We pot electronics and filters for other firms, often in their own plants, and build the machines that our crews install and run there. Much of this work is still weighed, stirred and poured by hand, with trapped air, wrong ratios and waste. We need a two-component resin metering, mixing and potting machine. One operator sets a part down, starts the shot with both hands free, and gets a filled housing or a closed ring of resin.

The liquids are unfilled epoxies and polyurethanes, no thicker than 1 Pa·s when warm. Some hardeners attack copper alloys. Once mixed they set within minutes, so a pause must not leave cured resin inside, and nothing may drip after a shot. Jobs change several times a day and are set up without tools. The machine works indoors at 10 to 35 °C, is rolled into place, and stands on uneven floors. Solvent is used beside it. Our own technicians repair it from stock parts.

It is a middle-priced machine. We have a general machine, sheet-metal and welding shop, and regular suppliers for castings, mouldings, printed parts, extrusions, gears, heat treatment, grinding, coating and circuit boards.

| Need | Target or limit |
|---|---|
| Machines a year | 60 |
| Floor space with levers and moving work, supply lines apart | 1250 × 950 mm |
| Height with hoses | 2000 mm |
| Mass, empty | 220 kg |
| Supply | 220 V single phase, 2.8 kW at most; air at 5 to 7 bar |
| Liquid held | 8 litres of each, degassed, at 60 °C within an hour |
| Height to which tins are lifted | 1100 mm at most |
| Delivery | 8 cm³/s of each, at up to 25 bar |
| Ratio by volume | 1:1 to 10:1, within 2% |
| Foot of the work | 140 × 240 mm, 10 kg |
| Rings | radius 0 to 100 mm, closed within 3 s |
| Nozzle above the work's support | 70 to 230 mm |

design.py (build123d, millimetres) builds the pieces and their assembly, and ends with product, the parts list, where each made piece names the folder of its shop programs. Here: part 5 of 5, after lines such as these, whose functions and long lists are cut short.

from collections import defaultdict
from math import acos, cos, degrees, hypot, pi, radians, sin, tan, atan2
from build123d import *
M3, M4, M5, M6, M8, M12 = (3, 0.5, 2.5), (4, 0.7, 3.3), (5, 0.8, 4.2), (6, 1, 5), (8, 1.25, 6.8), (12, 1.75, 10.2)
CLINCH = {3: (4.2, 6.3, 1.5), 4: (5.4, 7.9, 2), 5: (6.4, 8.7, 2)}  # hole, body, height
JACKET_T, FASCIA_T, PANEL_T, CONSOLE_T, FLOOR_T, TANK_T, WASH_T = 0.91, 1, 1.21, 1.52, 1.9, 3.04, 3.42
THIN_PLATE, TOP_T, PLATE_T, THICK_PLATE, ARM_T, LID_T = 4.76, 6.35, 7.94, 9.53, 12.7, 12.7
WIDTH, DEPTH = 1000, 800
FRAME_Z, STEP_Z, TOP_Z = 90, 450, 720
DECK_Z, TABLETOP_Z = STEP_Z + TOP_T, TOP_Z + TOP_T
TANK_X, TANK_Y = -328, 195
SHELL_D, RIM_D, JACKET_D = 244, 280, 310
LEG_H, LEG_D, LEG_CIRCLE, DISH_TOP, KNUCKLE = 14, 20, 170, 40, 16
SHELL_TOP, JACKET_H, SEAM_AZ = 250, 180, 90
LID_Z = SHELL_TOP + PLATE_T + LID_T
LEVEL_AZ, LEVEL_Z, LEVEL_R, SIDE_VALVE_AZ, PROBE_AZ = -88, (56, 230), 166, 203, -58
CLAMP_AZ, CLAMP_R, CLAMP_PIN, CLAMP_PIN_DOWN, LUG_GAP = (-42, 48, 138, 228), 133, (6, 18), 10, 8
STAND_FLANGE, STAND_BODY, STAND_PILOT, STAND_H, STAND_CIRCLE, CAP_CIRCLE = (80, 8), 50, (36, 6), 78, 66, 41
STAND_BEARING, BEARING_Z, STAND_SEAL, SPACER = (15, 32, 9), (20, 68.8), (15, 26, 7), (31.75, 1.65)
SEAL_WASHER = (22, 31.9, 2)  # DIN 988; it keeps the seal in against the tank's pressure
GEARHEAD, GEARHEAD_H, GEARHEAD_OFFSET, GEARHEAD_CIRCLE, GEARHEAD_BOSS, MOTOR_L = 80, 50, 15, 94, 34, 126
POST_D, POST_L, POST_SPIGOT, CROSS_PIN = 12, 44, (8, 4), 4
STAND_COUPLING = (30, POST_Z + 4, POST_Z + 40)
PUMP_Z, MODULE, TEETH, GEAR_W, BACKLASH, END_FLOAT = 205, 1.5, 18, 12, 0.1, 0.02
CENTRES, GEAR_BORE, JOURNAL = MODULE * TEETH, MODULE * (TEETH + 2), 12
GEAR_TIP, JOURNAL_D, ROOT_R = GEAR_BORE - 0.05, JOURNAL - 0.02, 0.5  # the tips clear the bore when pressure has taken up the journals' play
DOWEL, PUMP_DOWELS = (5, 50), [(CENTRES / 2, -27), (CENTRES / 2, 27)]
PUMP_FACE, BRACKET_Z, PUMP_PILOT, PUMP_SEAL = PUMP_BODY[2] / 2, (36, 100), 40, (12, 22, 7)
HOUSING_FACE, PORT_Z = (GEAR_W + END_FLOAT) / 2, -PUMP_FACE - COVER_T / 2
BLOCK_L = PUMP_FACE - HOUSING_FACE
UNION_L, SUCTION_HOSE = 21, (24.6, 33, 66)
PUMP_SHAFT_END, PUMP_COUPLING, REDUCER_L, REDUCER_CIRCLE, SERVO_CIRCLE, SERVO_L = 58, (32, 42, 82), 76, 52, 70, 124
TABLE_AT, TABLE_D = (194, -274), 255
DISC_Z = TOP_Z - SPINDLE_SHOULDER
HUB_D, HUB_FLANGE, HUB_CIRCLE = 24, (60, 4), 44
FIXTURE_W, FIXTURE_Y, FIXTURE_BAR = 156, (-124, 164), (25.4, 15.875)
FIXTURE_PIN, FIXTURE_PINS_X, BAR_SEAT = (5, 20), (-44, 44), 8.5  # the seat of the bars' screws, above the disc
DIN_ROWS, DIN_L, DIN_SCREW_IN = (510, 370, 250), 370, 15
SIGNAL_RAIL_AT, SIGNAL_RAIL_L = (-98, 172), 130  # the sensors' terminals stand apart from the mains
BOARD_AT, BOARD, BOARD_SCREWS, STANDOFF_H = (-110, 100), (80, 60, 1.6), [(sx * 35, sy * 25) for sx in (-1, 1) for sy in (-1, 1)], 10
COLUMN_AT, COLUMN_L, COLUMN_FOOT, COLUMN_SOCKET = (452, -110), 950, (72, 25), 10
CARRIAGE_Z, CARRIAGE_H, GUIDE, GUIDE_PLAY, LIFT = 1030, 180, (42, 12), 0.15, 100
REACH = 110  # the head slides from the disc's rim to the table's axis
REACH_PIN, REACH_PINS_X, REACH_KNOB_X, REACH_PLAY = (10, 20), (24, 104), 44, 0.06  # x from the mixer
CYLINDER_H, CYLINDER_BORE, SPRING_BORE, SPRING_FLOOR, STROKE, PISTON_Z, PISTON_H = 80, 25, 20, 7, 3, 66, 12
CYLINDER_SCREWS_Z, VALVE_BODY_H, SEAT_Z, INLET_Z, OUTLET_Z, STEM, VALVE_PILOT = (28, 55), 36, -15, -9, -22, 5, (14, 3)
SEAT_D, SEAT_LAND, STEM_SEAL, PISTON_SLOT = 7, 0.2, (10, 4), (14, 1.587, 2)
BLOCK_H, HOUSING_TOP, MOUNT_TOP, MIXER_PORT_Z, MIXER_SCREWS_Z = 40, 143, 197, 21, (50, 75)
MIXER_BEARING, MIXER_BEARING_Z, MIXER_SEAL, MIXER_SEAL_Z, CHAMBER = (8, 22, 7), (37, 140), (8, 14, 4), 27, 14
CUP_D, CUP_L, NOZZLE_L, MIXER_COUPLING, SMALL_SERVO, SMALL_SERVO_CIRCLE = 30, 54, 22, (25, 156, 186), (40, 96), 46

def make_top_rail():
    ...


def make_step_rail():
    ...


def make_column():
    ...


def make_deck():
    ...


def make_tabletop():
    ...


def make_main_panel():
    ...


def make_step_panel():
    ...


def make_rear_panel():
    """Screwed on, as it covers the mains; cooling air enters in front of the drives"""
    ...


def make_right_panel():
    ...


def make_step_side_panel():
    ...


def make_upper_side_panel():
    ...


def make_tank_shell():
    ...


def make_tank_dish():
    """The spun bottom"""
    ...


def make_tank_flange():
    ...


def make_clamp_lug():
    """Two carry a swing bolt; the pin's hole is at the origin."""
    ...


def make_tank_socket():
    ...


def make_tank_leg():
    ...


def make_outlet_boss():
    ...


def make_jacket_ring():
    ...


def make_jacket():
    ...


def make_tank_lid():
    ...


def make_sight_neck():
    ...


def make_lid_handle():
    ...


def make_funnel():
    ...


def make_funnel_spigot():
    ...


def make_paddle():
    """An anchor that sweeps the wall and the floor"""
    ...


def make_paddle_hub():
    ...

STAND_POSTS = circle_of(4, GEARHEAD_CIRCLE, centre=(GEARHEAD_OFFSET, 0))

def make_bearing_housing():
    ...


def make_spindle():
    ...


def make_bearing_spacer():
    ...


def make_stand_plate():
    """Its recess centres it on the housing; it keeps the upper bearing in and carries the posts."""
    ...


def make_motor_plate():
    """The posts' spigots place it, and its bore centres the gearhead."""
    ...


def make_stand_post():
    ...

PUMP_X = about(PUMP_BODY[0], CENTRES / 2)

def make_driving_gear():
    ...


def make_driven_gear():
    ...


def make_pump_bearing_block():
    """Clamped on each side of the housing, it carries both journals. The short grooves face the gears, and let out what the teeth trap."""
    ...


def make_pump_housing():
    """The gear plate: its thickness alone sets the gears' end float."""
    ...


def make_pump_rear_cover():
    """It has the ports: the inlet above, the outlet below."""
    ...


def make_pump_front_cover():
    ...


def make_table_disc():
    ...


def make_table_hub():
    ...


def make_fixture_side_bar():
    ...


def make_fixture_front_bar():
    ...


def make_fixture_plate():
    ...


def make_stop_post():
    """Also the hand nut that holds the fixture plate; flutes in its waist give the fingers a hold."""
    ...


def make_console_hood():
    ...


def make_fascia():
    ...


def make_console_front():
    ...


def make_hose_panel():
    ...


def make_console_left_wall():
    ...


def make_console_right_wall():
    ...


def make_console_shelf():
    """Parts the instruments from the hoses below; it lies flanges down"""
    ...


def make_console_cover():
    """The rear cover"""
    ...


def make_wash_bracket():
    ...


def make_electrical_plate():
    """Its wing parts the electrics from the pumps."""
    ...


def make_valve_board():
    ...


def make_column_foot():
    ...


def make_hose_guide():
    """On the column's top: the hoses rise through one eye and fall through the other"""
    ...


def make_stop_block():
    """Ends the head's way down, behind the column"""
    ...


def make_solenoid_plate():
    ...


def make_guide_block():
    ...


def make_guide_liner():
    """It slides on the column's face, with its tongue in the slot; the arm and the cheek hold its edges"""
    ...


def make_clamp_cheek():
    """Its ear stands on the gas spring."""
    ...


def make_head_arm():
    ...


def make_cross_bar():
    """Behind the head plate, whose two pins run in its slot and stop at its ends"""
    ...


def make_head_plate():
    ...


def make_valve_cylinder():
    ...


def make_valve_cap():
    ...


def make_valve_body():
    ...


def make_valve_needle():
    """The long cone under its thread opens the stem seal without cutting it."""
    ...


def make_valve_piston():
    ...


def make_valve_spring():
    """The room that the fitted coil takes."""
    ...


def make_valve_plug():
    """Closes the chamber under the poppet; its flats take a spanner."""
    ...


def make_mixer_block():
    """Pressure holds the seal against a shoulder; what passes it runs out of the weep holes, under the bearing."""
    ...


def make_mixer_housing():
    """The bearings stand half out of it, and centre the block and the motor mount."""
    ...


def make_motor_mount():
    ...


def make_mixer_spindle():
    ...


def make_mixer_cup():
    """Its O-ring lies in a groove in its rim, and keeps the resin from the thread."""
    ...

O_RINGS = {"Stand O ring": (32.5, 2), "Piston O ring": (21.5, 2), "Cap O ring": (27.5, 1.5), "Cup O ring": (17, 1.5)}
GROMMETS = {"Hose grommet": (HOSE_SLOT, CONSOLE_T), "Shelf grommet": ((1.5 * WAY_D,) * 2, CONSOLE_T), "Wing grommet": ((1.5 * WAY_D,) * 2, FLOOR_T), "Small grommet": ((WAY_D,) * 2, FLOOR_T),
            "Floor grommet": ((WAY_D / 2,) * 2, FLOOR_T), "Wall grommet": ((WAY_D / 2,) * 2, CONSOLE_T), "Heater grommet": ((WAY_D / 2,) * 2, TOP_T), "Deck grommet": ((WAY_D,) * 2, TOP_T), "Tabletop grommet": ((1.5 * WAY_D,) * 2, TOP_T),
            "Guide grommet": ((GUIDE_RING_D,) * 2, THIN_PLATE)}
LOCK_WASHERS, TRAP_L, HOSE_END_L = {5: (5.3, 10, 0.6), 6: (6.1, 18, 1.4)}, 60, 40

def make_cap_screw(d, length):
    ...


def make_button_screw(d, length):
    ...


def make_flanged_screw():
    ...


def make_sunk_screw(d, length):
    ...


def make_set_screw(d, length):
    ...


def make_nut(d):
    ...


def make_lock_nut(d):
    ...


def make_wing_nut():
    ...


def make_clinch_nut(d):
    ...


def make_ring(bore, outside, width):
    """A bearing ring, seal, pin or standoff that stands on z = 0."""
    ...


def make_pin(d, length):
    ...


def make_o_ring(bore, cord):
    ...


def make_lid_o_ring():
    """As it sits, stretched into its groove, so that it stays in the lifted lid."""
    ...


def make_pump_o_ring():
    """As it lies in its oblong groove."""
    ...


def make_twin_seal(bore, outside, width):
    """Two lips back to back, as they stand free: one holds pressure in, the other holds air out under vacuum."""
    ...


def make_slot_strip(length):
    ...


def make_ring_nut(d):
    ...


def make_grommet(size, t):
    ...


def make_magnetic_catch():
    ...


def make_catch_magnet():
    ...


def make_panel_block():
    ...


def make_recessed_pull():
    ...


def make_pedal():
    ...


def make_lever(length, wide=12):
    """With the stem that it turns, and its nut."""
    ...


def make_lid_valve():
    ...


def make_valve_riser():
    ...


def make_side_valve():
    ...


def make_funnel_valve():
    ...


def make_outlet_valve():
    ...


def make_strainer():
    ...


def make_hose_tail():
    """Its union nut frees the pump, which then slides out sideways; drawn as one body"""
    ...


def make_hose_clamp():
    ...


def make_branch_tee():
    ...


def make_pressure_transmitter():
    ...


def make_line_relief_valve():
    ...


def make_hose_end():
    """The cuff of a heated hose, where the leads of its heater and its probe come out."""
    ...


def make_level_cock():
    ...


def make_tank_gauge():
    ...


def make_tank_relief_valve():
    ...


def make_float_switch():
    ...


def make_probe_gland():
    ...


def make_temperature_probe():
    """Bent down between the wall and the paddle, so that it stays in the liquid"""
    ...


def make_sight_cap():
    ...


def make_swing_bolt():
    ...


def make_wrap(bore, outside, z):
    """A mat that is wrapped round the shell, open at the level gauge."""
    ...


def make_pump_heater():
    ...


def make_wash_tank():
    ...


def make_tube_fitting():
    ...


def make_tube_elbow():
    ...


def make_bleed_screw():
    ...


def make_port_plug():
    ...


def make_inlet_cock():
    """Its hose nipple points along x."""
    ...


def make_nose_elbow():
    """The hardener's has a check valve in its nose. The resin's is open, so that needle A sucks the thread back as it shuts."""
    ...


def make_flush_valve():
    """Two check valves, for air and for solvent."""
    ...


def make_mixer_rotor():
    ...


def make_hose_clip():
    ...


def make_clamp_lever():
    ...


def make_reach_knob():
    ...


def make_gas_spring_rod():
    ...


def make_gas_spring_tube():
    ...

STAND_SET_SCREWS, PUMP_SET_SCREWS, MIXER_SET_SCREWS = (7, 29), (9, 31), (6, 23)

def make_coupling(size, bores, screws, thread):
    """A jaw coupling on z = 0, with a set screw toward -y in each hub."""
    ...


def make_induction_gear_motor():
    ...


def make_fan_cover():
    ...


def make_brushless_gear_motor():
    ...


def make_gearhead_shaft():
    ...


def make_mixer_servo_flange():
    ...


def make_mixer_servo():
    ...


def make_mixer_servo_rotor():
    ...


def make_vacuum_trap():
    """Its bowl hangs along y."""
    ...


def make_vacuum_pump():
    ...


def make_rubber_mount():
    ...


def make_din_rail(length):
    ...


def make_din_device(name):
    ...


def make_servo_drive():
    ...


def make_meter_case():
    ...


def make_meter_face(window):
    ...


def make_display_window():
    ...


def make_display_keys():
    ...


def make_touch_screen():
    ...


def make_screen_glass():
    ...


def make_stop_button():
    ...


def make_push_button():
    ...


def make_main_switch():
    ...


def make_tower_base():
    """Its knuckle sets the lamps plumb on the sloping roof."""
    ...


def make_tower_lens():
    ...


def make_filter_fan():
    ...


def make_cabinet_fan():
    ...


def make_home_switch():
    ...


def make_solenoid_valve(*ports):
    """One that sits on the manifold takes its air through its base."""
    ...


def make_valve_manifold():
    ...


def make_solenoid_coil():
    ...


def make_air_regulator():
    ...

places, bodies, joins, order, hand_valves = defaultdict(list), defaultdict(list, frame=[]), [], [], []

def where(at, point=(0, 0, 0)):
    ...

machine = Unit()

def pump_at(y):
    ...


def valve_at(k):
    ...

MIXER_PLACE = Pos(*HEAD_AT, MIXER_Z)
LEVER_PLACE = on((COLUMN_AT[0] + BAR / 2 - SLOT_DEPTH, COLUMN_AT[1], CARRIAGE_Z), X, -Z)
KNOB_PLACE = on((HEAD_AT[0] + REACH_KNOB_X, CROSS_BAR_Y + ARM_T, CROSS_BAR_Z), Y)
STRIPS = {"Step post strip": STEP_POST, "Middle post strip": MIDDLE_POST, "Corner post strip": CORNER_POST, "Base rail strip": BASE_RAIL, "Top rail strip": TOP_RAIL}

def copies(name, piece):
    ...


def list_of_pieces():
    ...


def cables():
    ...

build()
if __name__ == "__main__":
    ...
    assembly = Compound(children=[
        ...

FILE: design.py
        *copies("Pump coupling", make_coupling(PUMP_COUPLING, (12, 14), PUMP_SET_SCREWS, M5)),  # Pump coupling
        *copies("Pump housing", make_pump_housing()),  # Pump housing
        *copies("Dowel pin", make_pin(*DOWEL)),  # Dowel pin
        *copies("Pump bearing block", make_pump_bearing_block()),  # Pump bearing block
        *copies("Driving gear", make_driving_gear()),  # Driving gear
        *copies("Driven gear", make_driven_gear()),  # Driven gear
        *copies("Pump O ring", make_pump_o_ring()),  # Pump O ring
        *copies("Pump front cover", make_pump_front_cover()),  # Pump front cover
        *copies("Pump seal", make_twin_seal(*PUMP_SEAL)),  # Pump seal
        *copies("Pump rear cover", make_pump_rear_cover()),  # Pump rear cover
        *copies("Cap screw M6x80", make_cap_screw(6, 80)),  # Cap screw M6x80
        *copies("Cap screw M6x65", make_cap_screw(6, 65)),  # Cap screw M6x65
        *copies("Pump heater", make_pump_heater()),  # Pump heater
        *copies("Cap screw M6x25", make_cap_screw(6, 25)),  # Cap screw M6x25
        *copies("Set screw M5x10, thread lock", make_set_screw(5, 10)),  # Set screw M5x10, thread lock
        *copies("Branch tee", make_branch_tee()),  # Branch tee
        *copies("Line relief valve", make_line_relief_valve()),  # Line relief valve
        *copies("Hose end", make_hose_end()),  # Hose end
        *copies("Pressure transmitter", make_pressure_transmitter()),  # Pressure transmitter
        *copies("Hose tail", make_hose_tail()),  # Hose tail
        *copies("Suction hose", make_ring(*SUCTION_HOSE)),  # Suction hose
        *copies("Hose clamp", make_hose_clamp()),  # Hose clamp
        *copies("Outlet valve", make_outlet_valve()),  # Outlet valve
        *copies("Outlet valve lever", make_lever(90, 16)),  # Outlet valve lever
        *copies("Strainer", make_strainer()),  # Strainer
        *copies("Rubber mount", make_rubber_mount()),  # Rubber mount
        *copies("Vacuum pump", make_vacuum_pump()),  # Vacuum pump
        *copies("Lock nut M5", make_lock_nut(5)),  # Lock nut M5
        *copies("Vacuum trap", make_vacuum_trap()),  # Vacuum trap
        *copies("Electrical plate", make_electrical_plate()),  # Electrical plate
        *copies("Clinch nut M4", make_clinch_nut(4)),  # Clinch nut M4
        *copies("Clinch nut M3", make_clinch_nut(3)),  # Clinch nut M3
        *copies("Standoff", make_ring(3, CLINCH[3][0], STANDOFF_H)),  # Standoff
        *copies("Earth stud", make_ring(0, 5, 15)),  # Earth stud
        *copies("Toothed washer", make_ring(*LOCK_WASHERS[5])),  # Toothed washer
        *copies("Nut M5", make_nut(5)),  # Nut M5
        *copies("Small grommet", make_grommet(*GROMMETS["Small grommet"])),  # Small grommet
        *copies("Wing grommet", make_grommet(*GROMMETS["Wing grommet"])),  # Wing grommet
        *copies("DIN rail", make_din_rail(DIN_L)),  # DIN rail
        *copies("Signal rail", make_din_rail(SIGNAL_RAIL_L)),  # Signal rail
        *copies("Button screw M4x8", make_button_screw(4, 8)),  # Button screw M4x8
        *copies("Terminal block", make_din_device("Terminal block")),  # Terminal block
        *copies("Main breaker", make_din_device("Main breaker")),  # Main breaker
        *copies("Branch breaker", make_din_device("Branch breaker")),  # Branch breaker
        *copies("Fuse terminals", make_din_device("Fuse terminals")),  # Fuse terminals
        *copies("Signal terminals", make_din_device("Signal terminals")),  # Signal terminals
        *copies("Contactor", make_din_device("Contactor")),  # Contactor
        *copies("Safety relay", make_din_device("Safety relay")),  # Safety relay
        *copies("Power supply", make_din_device("Power supply")),  # Power supply
        *copies("PLC", make_din_device("PLC")),  # PLC
        *copies("Speed controller", make_din_device("Speed controller")),  # Speed controller
        *copies("Brushless driver", make_din_device("Brushless driver")),  # Brushless driver
        *copies("Heater relay", make_din_device("Heater relay")),  # Heater relay
        *copies("Pump relay", make_din_device("Pump relay")),  # Pump relay
        *copies("Pump drive", make_servo_drive()),  # Pump drive
        *copies("Mixer drive", make_servo_drive()),  # Mixer drive
        *copies("Valve board", make_valve_board()),  # Valve board
        *copies("Button screw M3x8", make_button_screw(3, 8)),  # Button screw M3x8
        *copies("Air regulator", make_air_regulator()),  # Air regulator
        *copies("Flush solenoid valve", make_solenoid_valve(6, 19)),  # Flush solenoid valve
        *copies("Flush solenoid coil", make_solenoid_coil()),  # Flush solenoid coil
        *copies("Cap screw M3x30", make_cap_screw(3, 30)),  # Cap screw M3x30
        *copies("Button screw M5x10", make_button_screw(5, 10)),  # Button screw M5x10
        *copies("Step rail", make_step_rail()),  # Step rail
        *copies("Deck", make_deck()),  # Deck
        *copies("Deck grommet", make_grommet(*GROMMETS["Deck grommet"])),  # Deck grommet
        *copies("Heater grommet", make_grommet(*GROMMETS["Heater grommet"])),  # Heater grommet
        *copies("Button screw M6x16", make_button_screw(6, 16)),  # Button screw M6x16
        *copies("Top rail", make_top_rail()),  # Top rail
        *copies("Frame earth washer", make_ring(*LOCK_WASHERS[6])),  # Frame earth washer
        *copies("Right panel", make_right_panel()),  # Right panel
        *copies("Cabinet fan", make_cabinet_fan()),  # Cabinet fan
        *copies("Button screw M4x30", make_button_screw(4, 30)),  # Button screw M4x30
        *copies("Nut M4", make_nut(4)),  # Nut M4
        *copies("Step side panel", make_step_side_panel()),  # Step side panel
        *copies("Upper side panel", make_upper_side_panel()),  # Upper side panel
        *copies("Tank dish", make_tank_dish()),  # Tank dish
        *copies("Outlet boss", make_outlet_boss()),  # Outlet boss
        *copies("Tank leg", make_tank_leg()),  # Tank leg
        *copies("Tank shell", make_tank_shell()),  # Tank shell
        *copies("Jacket ring", make_jacket_ring()),  # Jacket ring
        *copies("Tank flange", make_tank_flange()),  # Tank flange
        *copies("Tank socket", make_tank_socket()),  # Tank socket
        *copies("Clamp lug", make_clamp_lug()),  # Clamp lug
        *copies("Swing bolt", make_swing_bolt()),  # Swing bolt
        *copies("Clamp pin", make_pin(*CLAMP_PIN)),  # Clamp pin
        *copies("Weld stud", make_ring(0, 5, 10)),  # Weld stud
        *copies("Tank heater", make_wrap(SHELL_D, SHELL_D + 3, (DISH_TOP + 2, JACKET_H - 8))),  # Tank heater
        *copies("Insulation", make_wrap(SHELL_D + 3, JACKET_D - 2 * JACKET_T, (DISH_TOP + 2, JACKET_H - 2))),  # Insulation
        *copies("Jacket", make_jacket()),  # Jacket
        *copies("Level cock", make_level_cock()),  # Level cock
        *copies("Level tube", make_ring(8, 12, LEVEL_Z[1] - LEVEL_Z[0] - 28)),  # Level tube
        *copies("Level cock lever", make_lever(70)),  # Level cock lever
        *copies("Side valve", make_side_valve()),  # Side valve
        *copies("Side valve lever", make_lever(88)),  # Side valve lever
        *copies("Probe gland", make_probe_gland()),  # Probe gland
        *copies("Temperature probe", make_temperature_probe()),  # Temperature probe
        *copies("Button screw M8x16", make_button_screw(8, 16)),  # Button screw M8x16
        *copies("Tank lid", make_tank_lid()),  # Tank lid
        *copies("Sight neck", make_sight_neck()),  # Sight neck
        *copies("Lid handle", make_lid_handle()),  # Lid handle
        *copies("Sight cap", make_sight_cap()),  # Sight cap
        *copies("Sight glass", make_ring(0, 37.8, 5)),  # Sight glass
        *copies("Valve riser", make_valve_riser()),  # Valve riser
        *copies("Lid valve", make_lid_valve()),  # Lid valve
        *copies("Lid valve lever", make_lever(64)),  # Lid valve lever
        *copies("Bearing housing", make_bearing_housing()),  # Bearing housing
        *copies("Stand O ring", make_o_ring(*O_RINGS["Stand O ring"])),  # Stand O ring
        *copies("Stand seal", make_twin_seal(*STAND_SEAL)),  # Stand seal
        *copies("Seal washer", make_ring(*SEAL_WASHER)),  # Seal washer
        *copies("Cap screw M6x14", make_cap_screw(6, 14)),  # Cap screw M6x14
        *copies("Spindle", make_spindle()),  # Spindle
        *copies("Spindle bearing inner", make_ring(STAND_BEARING[0], 20.4, STAND_BEARING[2])),  # Spindle bearing inner
        *copies("Spindle bearing outer", make_ring(21, *STAND_BEARING[1:])),  # Spindle bearing outer
        *copies("Bearing spacer", make_bearing_spacer()),  # Bearing spacer
        *copies("Stand plate", make_stand_plate()),  # Stand plate
        *copies("Stand post", make_stand_post()),  # Stand post
        *copies("Flanged screw", make_flanged_screw()),  # Flanged screw
        *copies("Button screw M4x16", make_button_screw(4, 16)),  # Button screw M4x16
        *copies("Stand coupling", make_coupling(STAND_COUPLING, (12, 10), STAND_SET_SCREWS, M5)),  # Stand coupling
        *copies("Motor plate", make_motor_plate()),  # Motor plate
        *copies("Stirrer gear motor", make_induction_gear_motor()),  # Stirrer gear motor
        *copies("Stirrer fan cover", make_fan_cover()),  # Stirrer fan cover
        *copies("Stirrer motor shaft", make_gearhead_shaft()),  # Stirrer motor shaft
        *copies("Cap screw M5x75", make_cap_screw(5, 75)),  # Cap screw M5x75
        *copies("Tank gauge", make_tank_gauge()),  # Tank gauge
        *copies("Gauge dial", make_ring(0, 46, 1)),  # Gauge dial
        *copies("Tank relief valve", make_tank_relief_valve()),  # Tank relief valve
        *copies("Funnel valve", make_funnel_valve()),  # Funnel valve
        *copies("Funnel valve lever", make_lever(28, 20)),  # Funnel valve lever
        *copies("Funnel spigot", make_funnel_spigot()),  # Funnel spigot
        *copies("Funnel", make_funnel()),  # Funnel
        *copies("Paddle hub", make_paddle_hub()),  # Paddle hub
        *copies("Paddle", make_paddle()),  # Paddle
        *copies("Cross pin", make_pin(CROSS_PIN, HUB_D)),  # Cross pin
        *copies("Float switch", make_float_switch()),  # Float switch
        *copies("Lid O ring", make_lid_o_ring()),  # Lid O ring
        *copies("Wing nut", make_wing_nut()),  # Wing nut
        *copies("Brushless gear motor", make_brushless_gear_motor()),  # Brushless gear motor
        *copies("Brushless motor shaft", make_gearhead_shaft()),  # Brushless motor shaft
        *copies("Tabletop", make_tabletop()),  # Tabletop
        *copies("Tabletop grommet", make_grommet(*GROMMETS["Tabletop grommet"])),  # Tabletop grommet
        *copies("Table gear motor", make_brushless_gear_motor()),  # Table gear motor
        *copies("Table motor shaft", make_gearhead_shaft()),  # Table motor shaft
        *copies("Home switch", make_home_switch()),  # Home switch
        *copies("Table disc", make_table_disc()),  # Table disc
        *copies("Table hub", make_table_hub()),  # Table hub
        *copies("Home target", make_set_screw(6, 6)),  # Home target
        *copies("Fixture side bar", make_fixture_side_bar()),  # Fixture side bar
        *copies("Fixture front bar", make_fixture_front_bar()),  # Fixture front bar
        *copies("Fixture plate", make_fixture_plate()),  # Fixture plate
        *copies("Stop post", make_stop_post()),  # Stop post
        *copies("Button screw M6x30", make_button_screw(6, 30)),  # Button screw M6x30
        *copies("Fixture pin", make_pin(*FIXTURE_PIN)),  # Fixture pin
        *copies("Button screw M5x14", make_button_screw(5, 14)),  # Button screw M5x14
        *copies("Console shelf", make_console_shelf()),  # Console shelf
        *copies("Console left wall", make_console_left_wall()),  # Console left wall
        *copies("Console right wall", make_console_right_wall()),  # Console right wall
        *copies("Console front", make_console_front()),  # Console front
        *copies("Console hood", make_console_hood()),  # Console hood
        *copies("Shelf grommet", make_grommet(*GROMMETS["Shelf grommet"])),  # Shelf grommet
        *copies("Wall grommet", make_grommet(*GROMMETS["Wall grommet"])),  # Wall grommet
        *copies("Fascia", make_fascia()),  # Fascia
        *copies("Tower base", make_tower_base()),  # Tower base
        *copies("Green lens", make_tower_lens()),  # Green lens
        *copies("Amber lens", make_tower_lens()),  # Amber lens
        *copies("Red lens", make_tower_lens()),  # Red lens
        *copies("Ring nut M22", make_ring_nut(22)),  # Ring nut M22
        *copies("Temperature controller", make_meter_case()),  # Temperature controller
        *copies("Controller face", make_meter_face(28)),  # Controller face
        *copies("Pressure display", make_meter_case()),  # Pressure display
        *copies("Display keys", make_display_keys()),  # Display keys
        *copies("Display window", make_display_window()),  # Display window
        *copies("Touch screen", make_touch_screen()),  # Touch screen
        *copies("Screen glass", make_screen_glass()),  # Screen glass
        *copies("Emergency stop", make_stop_button()),  # Emergency stop
        *copies("Start button", make_push_button()),  # Start button
        *copies("Stop button", make_push_button()),  # Stop button
        *copies("Filter fan", make_filter_fan()),  # Filter fan
        *copies("Main switch", make_main_switch()),  # Main switch
        *copies("Hose panel", make_hose_panel()),  # Hose panel
        *copies("Hose grommet", make_grommet(*GROMMETS["Hose grommet"])),  # Hose grommet
        *copies("Wash bracket", make_wash_bracket()),  # Wash bracket
        *copies("Wash tank", make_wash_tank()),  # Wash tank
        *copies("Nut M6", make_nut(6)),  # Nut M6
        *copies("Console cover", make_console_cover()),  # Console cover
        *copies("Column foot", make_column_foot()),  # Column foot
        *copies("Column", make_column()),  # Column
        *copies("Sunk screw M8x30", make_sunk_screw(8, 30)),  # Sunk screw M8x30
        *copies("Cap screw M6x40", make_cap_screw(6, 40)),  # Cap screw M6x40
        *copies("Stop block", make_stop_block()),  # Stop block
        *copies("Button screw M6x25", make_button_screw(6, 25)),  # Button screw M6x25
        *copies("Head arm", make_head_arm()),  # Head arm
        *copies("Guide block", make_guide_block()),  # Guide block
        *copies("Guide liner", make_guide_liner()),  # Guide liner
        *copies("Button screw M4x20", make_button_screw(4, 20)),  # Button screw M4x20
        *copies("Gas spring rod", make_gas_spring_rod()),  # Gas spring rod
        *copies("Gas spring tube", make_gas_spring_tube()),  # Gas spring tube
        *copies("Clamp cheek", make_clamp_cheek()),  # Clamp cheek
        *copies("Cross bar", make_cross_bar()),  # Cross bar
        *copies("Reach pin", make_pin(*REACH_PIN)),  # Reach pin
        *copies("Reach knob", make_reach_knob()),  # Reach knob
        *copies("Sunk screw M5x16", make_sunk_screw(5, 16)),  # Sunk screw M5x16
        *copies("Head plate", make_head_plate()),  # Head plate
        *copies("Mixer housing", make_mixer_housing()),  # Mixer housing
        *copies("Mixer spindle", make_mixer_spindle()),  # Mixer spindle
        *copies("Mixer bearing inner", make_ring(MIXER_BEARING[0], 12.5, MIXER_BEARING[2])),  # Mixer bearing inner
        *copies("Mixer bearing outer", make_ring(13.1, *MIXER_BEARING[1:])),  # Mixer bearing outer
        *copies("Mixer block", make_mixer_block()),  # Mixer block
        *copies("Mixer seal", make_twin_seal(*MIXER_SEAL)),  # Mixer seal
        *copies("Cap screw M3x50", make_cap_screw(3, 50)),  # Cap screw M3x50
        *copies("Cap screw M3x45", make_cap_screw(3, 45)),  # Cap screw M3x45
        *copies("Motor mount", make_motor_mount()),  # Motor mount
        *copies("Cap screw M3x40", make_cap_screw(3, 40)),  # Cap screw M3x40
        *copies("Mixer coupling", make_coupling(MIXER_COUPLING, (8, 8), MIXER_SET_SCREWS, M4)),  # Mixer coupling
        *copies("Mixer servo flange", make_mixer_servo_flange()),  # Mixer servo flange
        *copies("Mixer servo", make_mixer_servo()),  # Mixer servo
        *copies("Mixer servo rotor", make_mixer_servo_rotor()),  # Mixer servo rotor
        *copies("Cap screw M4x12", make_cap_screw(4, 12)),  # Cap screw M4x12
        *copies("Set screw M4x8, thread lock", make_set_screw(4, 8)),  # Set screw M4x8, thread lock
        *copies("Mixer rotor", make_mixer_rotor()),  # Mixer rotor
        *copies("Cup O ring", make_o_ring(*O_RINGS["Cup O ring"])),  # Cup O ring
        *copies("Mixer cup", make_mixer_cup()),  # Mixer cup
        *copies("Check valve", make_nose_elbow()),  # Check valve
        *copies("Nose elbow", make_nose_elbow()),  # Nose elbow
        *copies("Tube elbow", make_tube_elbow()),  # Tube elbow
        *copies("Flush valve", make_flush_valve()),  # Flush valve
        *copies("Valve body", make_valve_body()),  # Valve body
        *copies("Stem seal", make_twin_seal(STEM, *STEM_SEAL)),  # Stem seal
        *copies("Valve cylinder", make_valve_cylinder()),  # Valve cylinder
        *copies("Valve spring", make_valve_spring()),  # Valve spring
        *copies("Valve piston", make_valve_piston()),  # Valve piston
        *copies("Piston O ring", make_o_ring(*O_RINGS["Piston O ring"])),  # Piston O ring
        *copies("Valve needle", make_valve_needle()),  # Valve needle
        *copies("Cap O ring", make_o_ring(*O_RINGS["Cap O ring"])),  # Cap O ring
        *copies("Valve cap", make_valve_cap()),  # Valve cap
        *copies("Button screw M3x12", make_button_screw(3, 12)),  # Button screw M3x12
        *copies("Plug seal", make_ring(12.2, 17, 1)),  # Plug seal
        *copies("Valve plug", make_valve_plug()),  # Valve plug
        *copies("Tube fitting", make_tube_fitting()),  # Tube fitting
        *copies("Port plug", make_port_plug()),  # Port plug
        *copies("Inlet cock", make_inlet_cock()),  # Inlet cock
        *copies("Inlet cock lever", make_lever(82, 8)),  # Inlet cock lever
        *copies("Bleed screw", make_bleed_screw()),  # Bleed screw
        *copies("Clamp lever", make_clamp_lever()),  # Clamp lever
        *copies("Solenoid plate", make_solenoid_plate()),  # Solenoid plate
        *copies("Valve manifold", make_valve_manifold()),  # Valve manifold
        *copies("Solenoid valve", make_solenoid_valve(19)),  # Solenoid valve
        *copies("Solenoid coil", make_solenoid_coil()),  # Solenoid coil
        *copies("Hose clip", make_hose_clip()),  # Hose clip
        *copies("Hose guide", make_hose_guide()),  # Hose guide
        *copies("Guide grommet", make_grommet(*GROMMETS["Guide grommet"])),  # Guide grommet

        *copies("Step post strip", make_slot_strip(STRIPS["Step post strip"])),  # Step post strip
        *copies("Middle post strip", make_slot_strip(STRIPS["Middle post strip"])),  # Middle post strip
        *copies("Corner post strip", make_slot_strip(STRIPS["Corner post strip"])),  # Corner post strip
        *copies("Base rail strip", make_slot_strip(STRIPS["Base rail strip"])),  # Base rail strip
        *copies("Top rail strip", make_slot_strip(STRIPS["Top rail strip"])),  # Top rail strip
        *copies("Magnetic catch", make_magnetic_catch()),  # Magnetic catch
        *copies("Catch magnet", make_catch_magnet()),  # Catch magnet
        *copies("Main panel", make_main_panel()),  # Main panel
        *copies("Recessed pull", make_recessed_pull()),  # Recessed pull
        *copies("Step panel", make_step_panel()),  # Step panel
        *copies("Panel block", make_panel_block()),  # Panel block
        *copies("Rear panel", make_rear_panel()),  # Rear panel
        *copies("Pedal", make_pedal()),  # Pedal
    ])

    def hinge(name, moves, at, axis, on_body="frame", **more):
        return {"name": name, "type": "hinge", "on": on_body, "moves": moves, "at": at, "axis": axis, **more}

    UP, RIGHT = [0, 0, 1], [1, 0, 0]
    TANKS = [(1, "A", -TANK_Y), (2, "B", TANK_Y)]
    NOZZLE = where(MIXER_PLACE, (0, 0, -CUP_L - NOZZLE_L))
    product = {
        "name": "Two-component resin metering, mixing and potting machine",
        "yearly": 60,
        "pieces": list_of_pieces(),
        "bodies": {**bodies, "frame": []},
        "joins": joins,  # what is pressed (bearings, dowels, spring pins, clinch parts) is drawn at its hole's size, without its oversize
        "joints": [
            *[hinge(f"pump {side}", f"pump {side} shaft", where(pump_at(y)), RIGHT) for k, side, y in TANKS],
            *[hinge(f"pump {side} idler", f"pump {side} idler", where(pump_at(y), (CENTRES, 0, 0)), RIGHT) for k, side, y in TANKS],
            *[hinge(f"pump {side} rotor", f"pump {side} rotor", where(pump_at(y), (0, 0, BRACKET_Z[1] + REDUCER_L)), RIGHT) for k, side, y in TANKS],
            *[hinge(f"stirrer {side}", f"stirrer {side}", [TANK_X, y, DECK_Z + LID_Z + STAND_H / 2], UP) for k, side, y in TANKS],
            hinge("table", "table", [*TABLE_AT, TOP_Z - STAND_H / 2], UP),
            {"name": "head height", "type": "slide", "on": "frame", "moves": "carriage", "at": [*COLUMN_AT, CARRIAGE_Z], "axis": UP, "range": [-LIFT, LIFT], "after": {"head clamp": 180}, "holds_by": ["Clamp lever-1", "Column-1"]},
            {"name": "head clamp", "type": "screw", "on": "carriage", "moves": "clamp lever", "at": where(LEVER_PLACE), "axis": RIGHT, "pitch": M8[1], "range": [0, 6600], "comes_out": True},  # half a turn frees the head
            {"name": "head reach", "type": "slide", "on": "carriage", "moves": "head", "at": where(KNOB_PLACE), "axis": [-1, 0, 0], "range": [0, REACH], "after": {"reach clamp": 180}, "holds_by": ["Reach knob-1", "Cross bar-1"]},
            {"name": "reach clamp", "type": "screw", "on": "head", "moves": "reach knob", "at": where(KNOB_PLACE), "axis": [0, 1, 0], "pitch": M8[1], "range": [0, 3600], "comes_out": True},
            *[{"name": f"needle {side}", "type": "slide", "on": "head", "moves": f"needle {side}", "at": where(valve_at(k - 1)), "axis": [0, 0, -1], "range": [0, STROKE]} for k, side, y in TANKS],
            hinge("mixer", "mixer", where(MIXER_PLACE, (0, 0, BLOCK_H)), [0, 0, -1], "head"),  # clockwise from above, which tightens the rotor
            *hand_valves,
        ],
        "stops": [
            {"joint": "head height", "at": -LIFT, "between": ["Guide block-2", "Stop block-1"]},
            {"joint": "head height", "at": LIFT, "between": ["Guide liner-1", "Solenoid plate-1"]},
            {"joint": "head reach", "at": 0, "between": ["Reach pin-2", "Cross bar-1"]},
            {"joint": "head reach", "at": REACH, "between": ["Reach pin-1", "Cross bar-1"]},
            *[{"joint": f"needle {side}", "at": 0, "between": [f"Valve needle-{k}", f"Valve body-{k}"]} for k, side, y in TANKS],
            *[{"joint": f"needle {side}", "at": STROKE, "between": [f"Valve piston-{k}", f"Valve cylinder-{k}"]} for k, side, y in TANKS],
        ],
        "couples": [
            *[{"follows": f"pump {side} idler", "drive": f"pump {side}", "ratio": -1, "between": [f"Driven gear-{k}", f"Driving gear-{k}"]} for k, side, y in TANKS],
            *[{"follows": f"pump {side} rotor", "drive": f"pump {side}", "ratio": 10, "between": [f"Reducer input-{k}", f"Reducer output-{k}"], "unit": True} for k, side, y in TANKS],
        ],
        "springs": [{"copy": f"Valve spring-{k}", "from": ["head", where(valve_at(k - 1), (0, 0, SPRING_FLOOR))], "to": [f"needle {side}", where(valve_at(k - 1), (0, 0, PISTON_Z))]} for k, side, y in TANKS],
        "drives": [
            *[{"joint": f"pump {side}", "by": [f"Pump servo-{k}", f"Pump servo rotor-{k}"], "rated": 12, "peak": 24, "speed": 1200, "brake": False} for k, side, y in TANKS],
            {"joint": "stirrer A", "by": ["Stirrer gear motor-1", "Stirrer motor shaft-1"], "rated": 3.3, "peak": 4, "speed": 540, "brake": False},
            {"joint": "stirrer B", "by": ["Brushless gear motor-1", "Brushless motor shaft-1"], "rated": 3.6, "peak": 5, "speed": 720, "brake": False},
            {"joint": "table", "by": ["Table gear motor-1", "Table motor shaft-1"], "rated": 5, "peak": 6, "speed": 150, "brake": True},  # its driver limits the torque
            {"joint": "mixer", "by": ["Mixer servo-1", "Mixer servo rotor-1"], "rated": 0.32, "peak": 0.95, "speed": 18000, "brake": False},
            *[{"joint": f"needle {side}", "by": [f"Valve cylinder-{k}", f"Valve piston-{k}"], "rated": 245, "peak": 340, "speed": 50} for k, side, y in TANKS],
        ],
        "tools": [{"on": "Fixture plate-1", "at": [*TABLE_AT, DISC_Z + PLATE_T + FIXTURE_BAR[1] + TOP_T], "payload_kg": 10}, {"on": "Mixer cup-1", "at": NOZZLE, "payload_kg": 0}],
        "carries": [{"on": ["Fixture plate-1"], "newtons": 100}],
        # Rails
        # 220 V 16 A: supply cord, gland, terminal block (earth to the plate, frame, console and both tanks), main switch, main breaker; it feeds the contactors and, by branch breaker 1 (6 A), the 24 V supply and the six controllers.
        # 220 V switched, 13 A at most: contactors 1 and 2 in series, held by the safety relay, which the emergency stop opens and the green button resets through the PLC; branch breakers 2 and 3 (6 A) feed the pump drives.
        # Fuse terminals, on the switched rail: 1 mixer drive 4 A; 2 to 4 speed controller and brushless drivers 1.6 A; 5 vacuum pump 4 A; 6, 7 tank heaters 3.15 A; 8 to 11 pump and hose heaters 0.5 A.
        # 24 V 5 A: the power supply; PLC, safety relay, touch screen, displays, tower, fans and sensors; the valve board through the safety relay, so that a stop shuts the valves; 2 A in all.
        # The resin hoses wear a heating sleeve as far as the console's slot; they are drawn bare
        # Air at 6 bar: regulator 1, for the head's valves and the flush. Air at 0.5 bar: regulator 2, for the tanks and the solvent pot.
        # Drivers and inputs
        # Pump servos, 8.4 A peak: pump drives 1 and 2, each with a 7 mm motor cable and a 5 mm encoder cable through the wing.
        # Mixer servo, 3.3 A peak: the mixer drive, with a 6 mm motor cable and a 5 mm encoder cable through the right slot.
        # Stirrer A, 0.5 A: the speed controller. Stirrer B and table, 0.5 A each: brushless drivers 1 and 2. Each has one 7 mm cable that also carries the speed or Hall signals.
        # Table: driver 2 works its brake, which closes without power, and passes its Hall pulses to the PLC's counter, about eight a degree from the home switch. No other axis has a brake.
        # Tank heaters 2.3 A, pump and hose heaters 0.3 A: heater relays 1 to 6, worked by the six controllers. Vacuum pump 1.5 A: the pump relay, from a PLC output.
        # Solenoids, 0.13 A each: the valve board, from four PLC outputs. Signal terminals, apart from the mains: 1, 2 transmitters to the displays; 3 to 8 tank, pump and hose probes to the controllers.
        # Floats, home switch, pressure switch, pedal and buttons: PLC inputs. Tower and console fan: PLC outputs. Cabinet fan: the 24 V supply.
        "cables": cables(),
        "tolerances": {
            **{name: {"general": "ISO 2768-mK", "datums": [[PUMP_X[0] + 4, 0, face], [-bore / 2, 0, 0], [CENTRES + bore / 2, 0, 0]],
                      "features": [{"at": [PUMP_X[0] + 4, 0, -face], "place": place, "ra": 0.4}, *[{"at": [x, 0, 0], "d": bore, "size": "H6", "position": 0.01, "ra": 0.4} for x in (0, CENTRES)],
                                   *[{"at": [x, y, 0], "d": DOWEL[0], "size": "H7", "position": 0.01} for x, y in PUMP_DOWELS]]}
               for name, bore, face, place in (("Pump housing", GEAR_BORE, HOUSING_FACE, 0.004), ("Pump bearing block", JOURNAL, BLOCK_L / 2, 0.02))},
            **{name: {"general": "ISO 2768-mK", "datums": [[JOURNAL - 3, 0, GEAR_W / 2], [JOURNAL_D / 2, 0, GEAR_W]],
                      "features": [{"at": [JOURNAL - 3, 0, -GEAR_W / 2], "place": 0.004, "ra": 0.4}, {"at": [GEAR_TIP / 2, 0, 0], "size": [-0.01, 0], "position": 0.01},
                                   *[{"at": [JOURNAL_D / 2, 0, z], "size": "js5", "position": 0.007, "ra": 0.2} for z in (-GEAR_W, GEAR_W)]]} for name in ("Driving gear", "Driven gear")},
            **{name: {"general": "ISO 2768-mK", "features": [{"at": [bore / 2, 0, 1], "size": "H7"}, *[{"at": [p.X, p.Y, 4], "d": POST_SPIGOT[0], "size": "H7", "position": 0.03} for p in STAND_POSTS]]}
               for name, bore in (("Stand plate", STAND_BODY), ("Motor plate", GEARHEAD_BOSS))},
            **{name: {"general": "ISO 2768-mK", "features": [{"at": [bearing[0] / 2, 0, z + bearing[2] / 2], "size": [0, 0.012]} for z in seats]}  # k6, which begins 0.001 higher
               for name, bearing, seats in (("Spindle", STAND_BEARING, BEARING_Z), ("Mixer spindle", MIXER_BEARING, MIXER_BEARING_Z))},
            "together": [["Pump housing", "Pump front cover"]],
        },
        "beside": ["Pedal-1"],
        "order": order,
        "show": [
            {"move": {"head clamp": 180, "reach clamp": 180, "inlet cock A": -90, "inlet cock B": -90, "stirrer A": 180, "stirrer B": 240}, "seconds": 0.6},
            {"move": {"head height": -LIFT, "head reach": 60, "stirrer A": 540, "stirrer B": 720}, "seconds": 1.2},
            {"move": {"head clamp": 0, "reach clamp": 0, "needle A": STROKE, "needle B": STROKE, "stirrer A": 720, "stirrer B": 960}, "seconds": 0.6},
            {"move": {"pump A": 1440, "pump B": 720, "mixer": 7200, "table": 360, "stirrer A": 1620, "stirrer B": 2160}, "seconds": 3, "steady": True},
            {"move": {"head clamp": 180, "reach clamp": 180, "needle A": 0, "needle B": 0, "stirrer A": 1800, "stirrer B": 2400}, "seconds": 0.6},
            {"move": {"head height": 0, "head reach": 0, "stirrer A": 2160, "stirrer B": 2880}, "seconds": 1.2},
            {"move": {"head clamp": 0, "reach clamp": 0, "inlet cock A": 0, "inlet cock B": 0}, "seconds": 0.4},
        ],
        "spec": {
            "size": [WIDTH, DEPTH, 1700],
            "grams": 190000,
            "volts": 220,
            "watts": 2800,
            "hot": {f"{heater}-{k}": 80 for heater in ("Tank heater", "Pump heater") for k, side, y in TANKS},
            "loads": [
                {"in": "Tank shell-1", "bar": 1},
                {"in": "Pump housing-1", "bar": 25},
                {"in": "Mixer block-1", "bar": 25},
                {"in": "Valve body-1", "bar": 25},
                {"in": "Valve cylinder-1", "bar": 7},
                {"joint": "pump A", "newton_metres": 12},
                {"joint": "table", "newton_metres": 5},
            ],
            "flows": [
                {"of": "resin", "bar": 25, "bore": 2, "open": {f"needle {side}": STROKE}, "shut": {f"needle {side}": 0},
                 "in": where(valve_at(k - 1), (0, 8, INLET_Z)), "out": where(valve_at(k - 1), (8 * (3 - 2 * k), 0, OUTLET_Z))} for k, side, y in TANKS
            ],
        },
    }
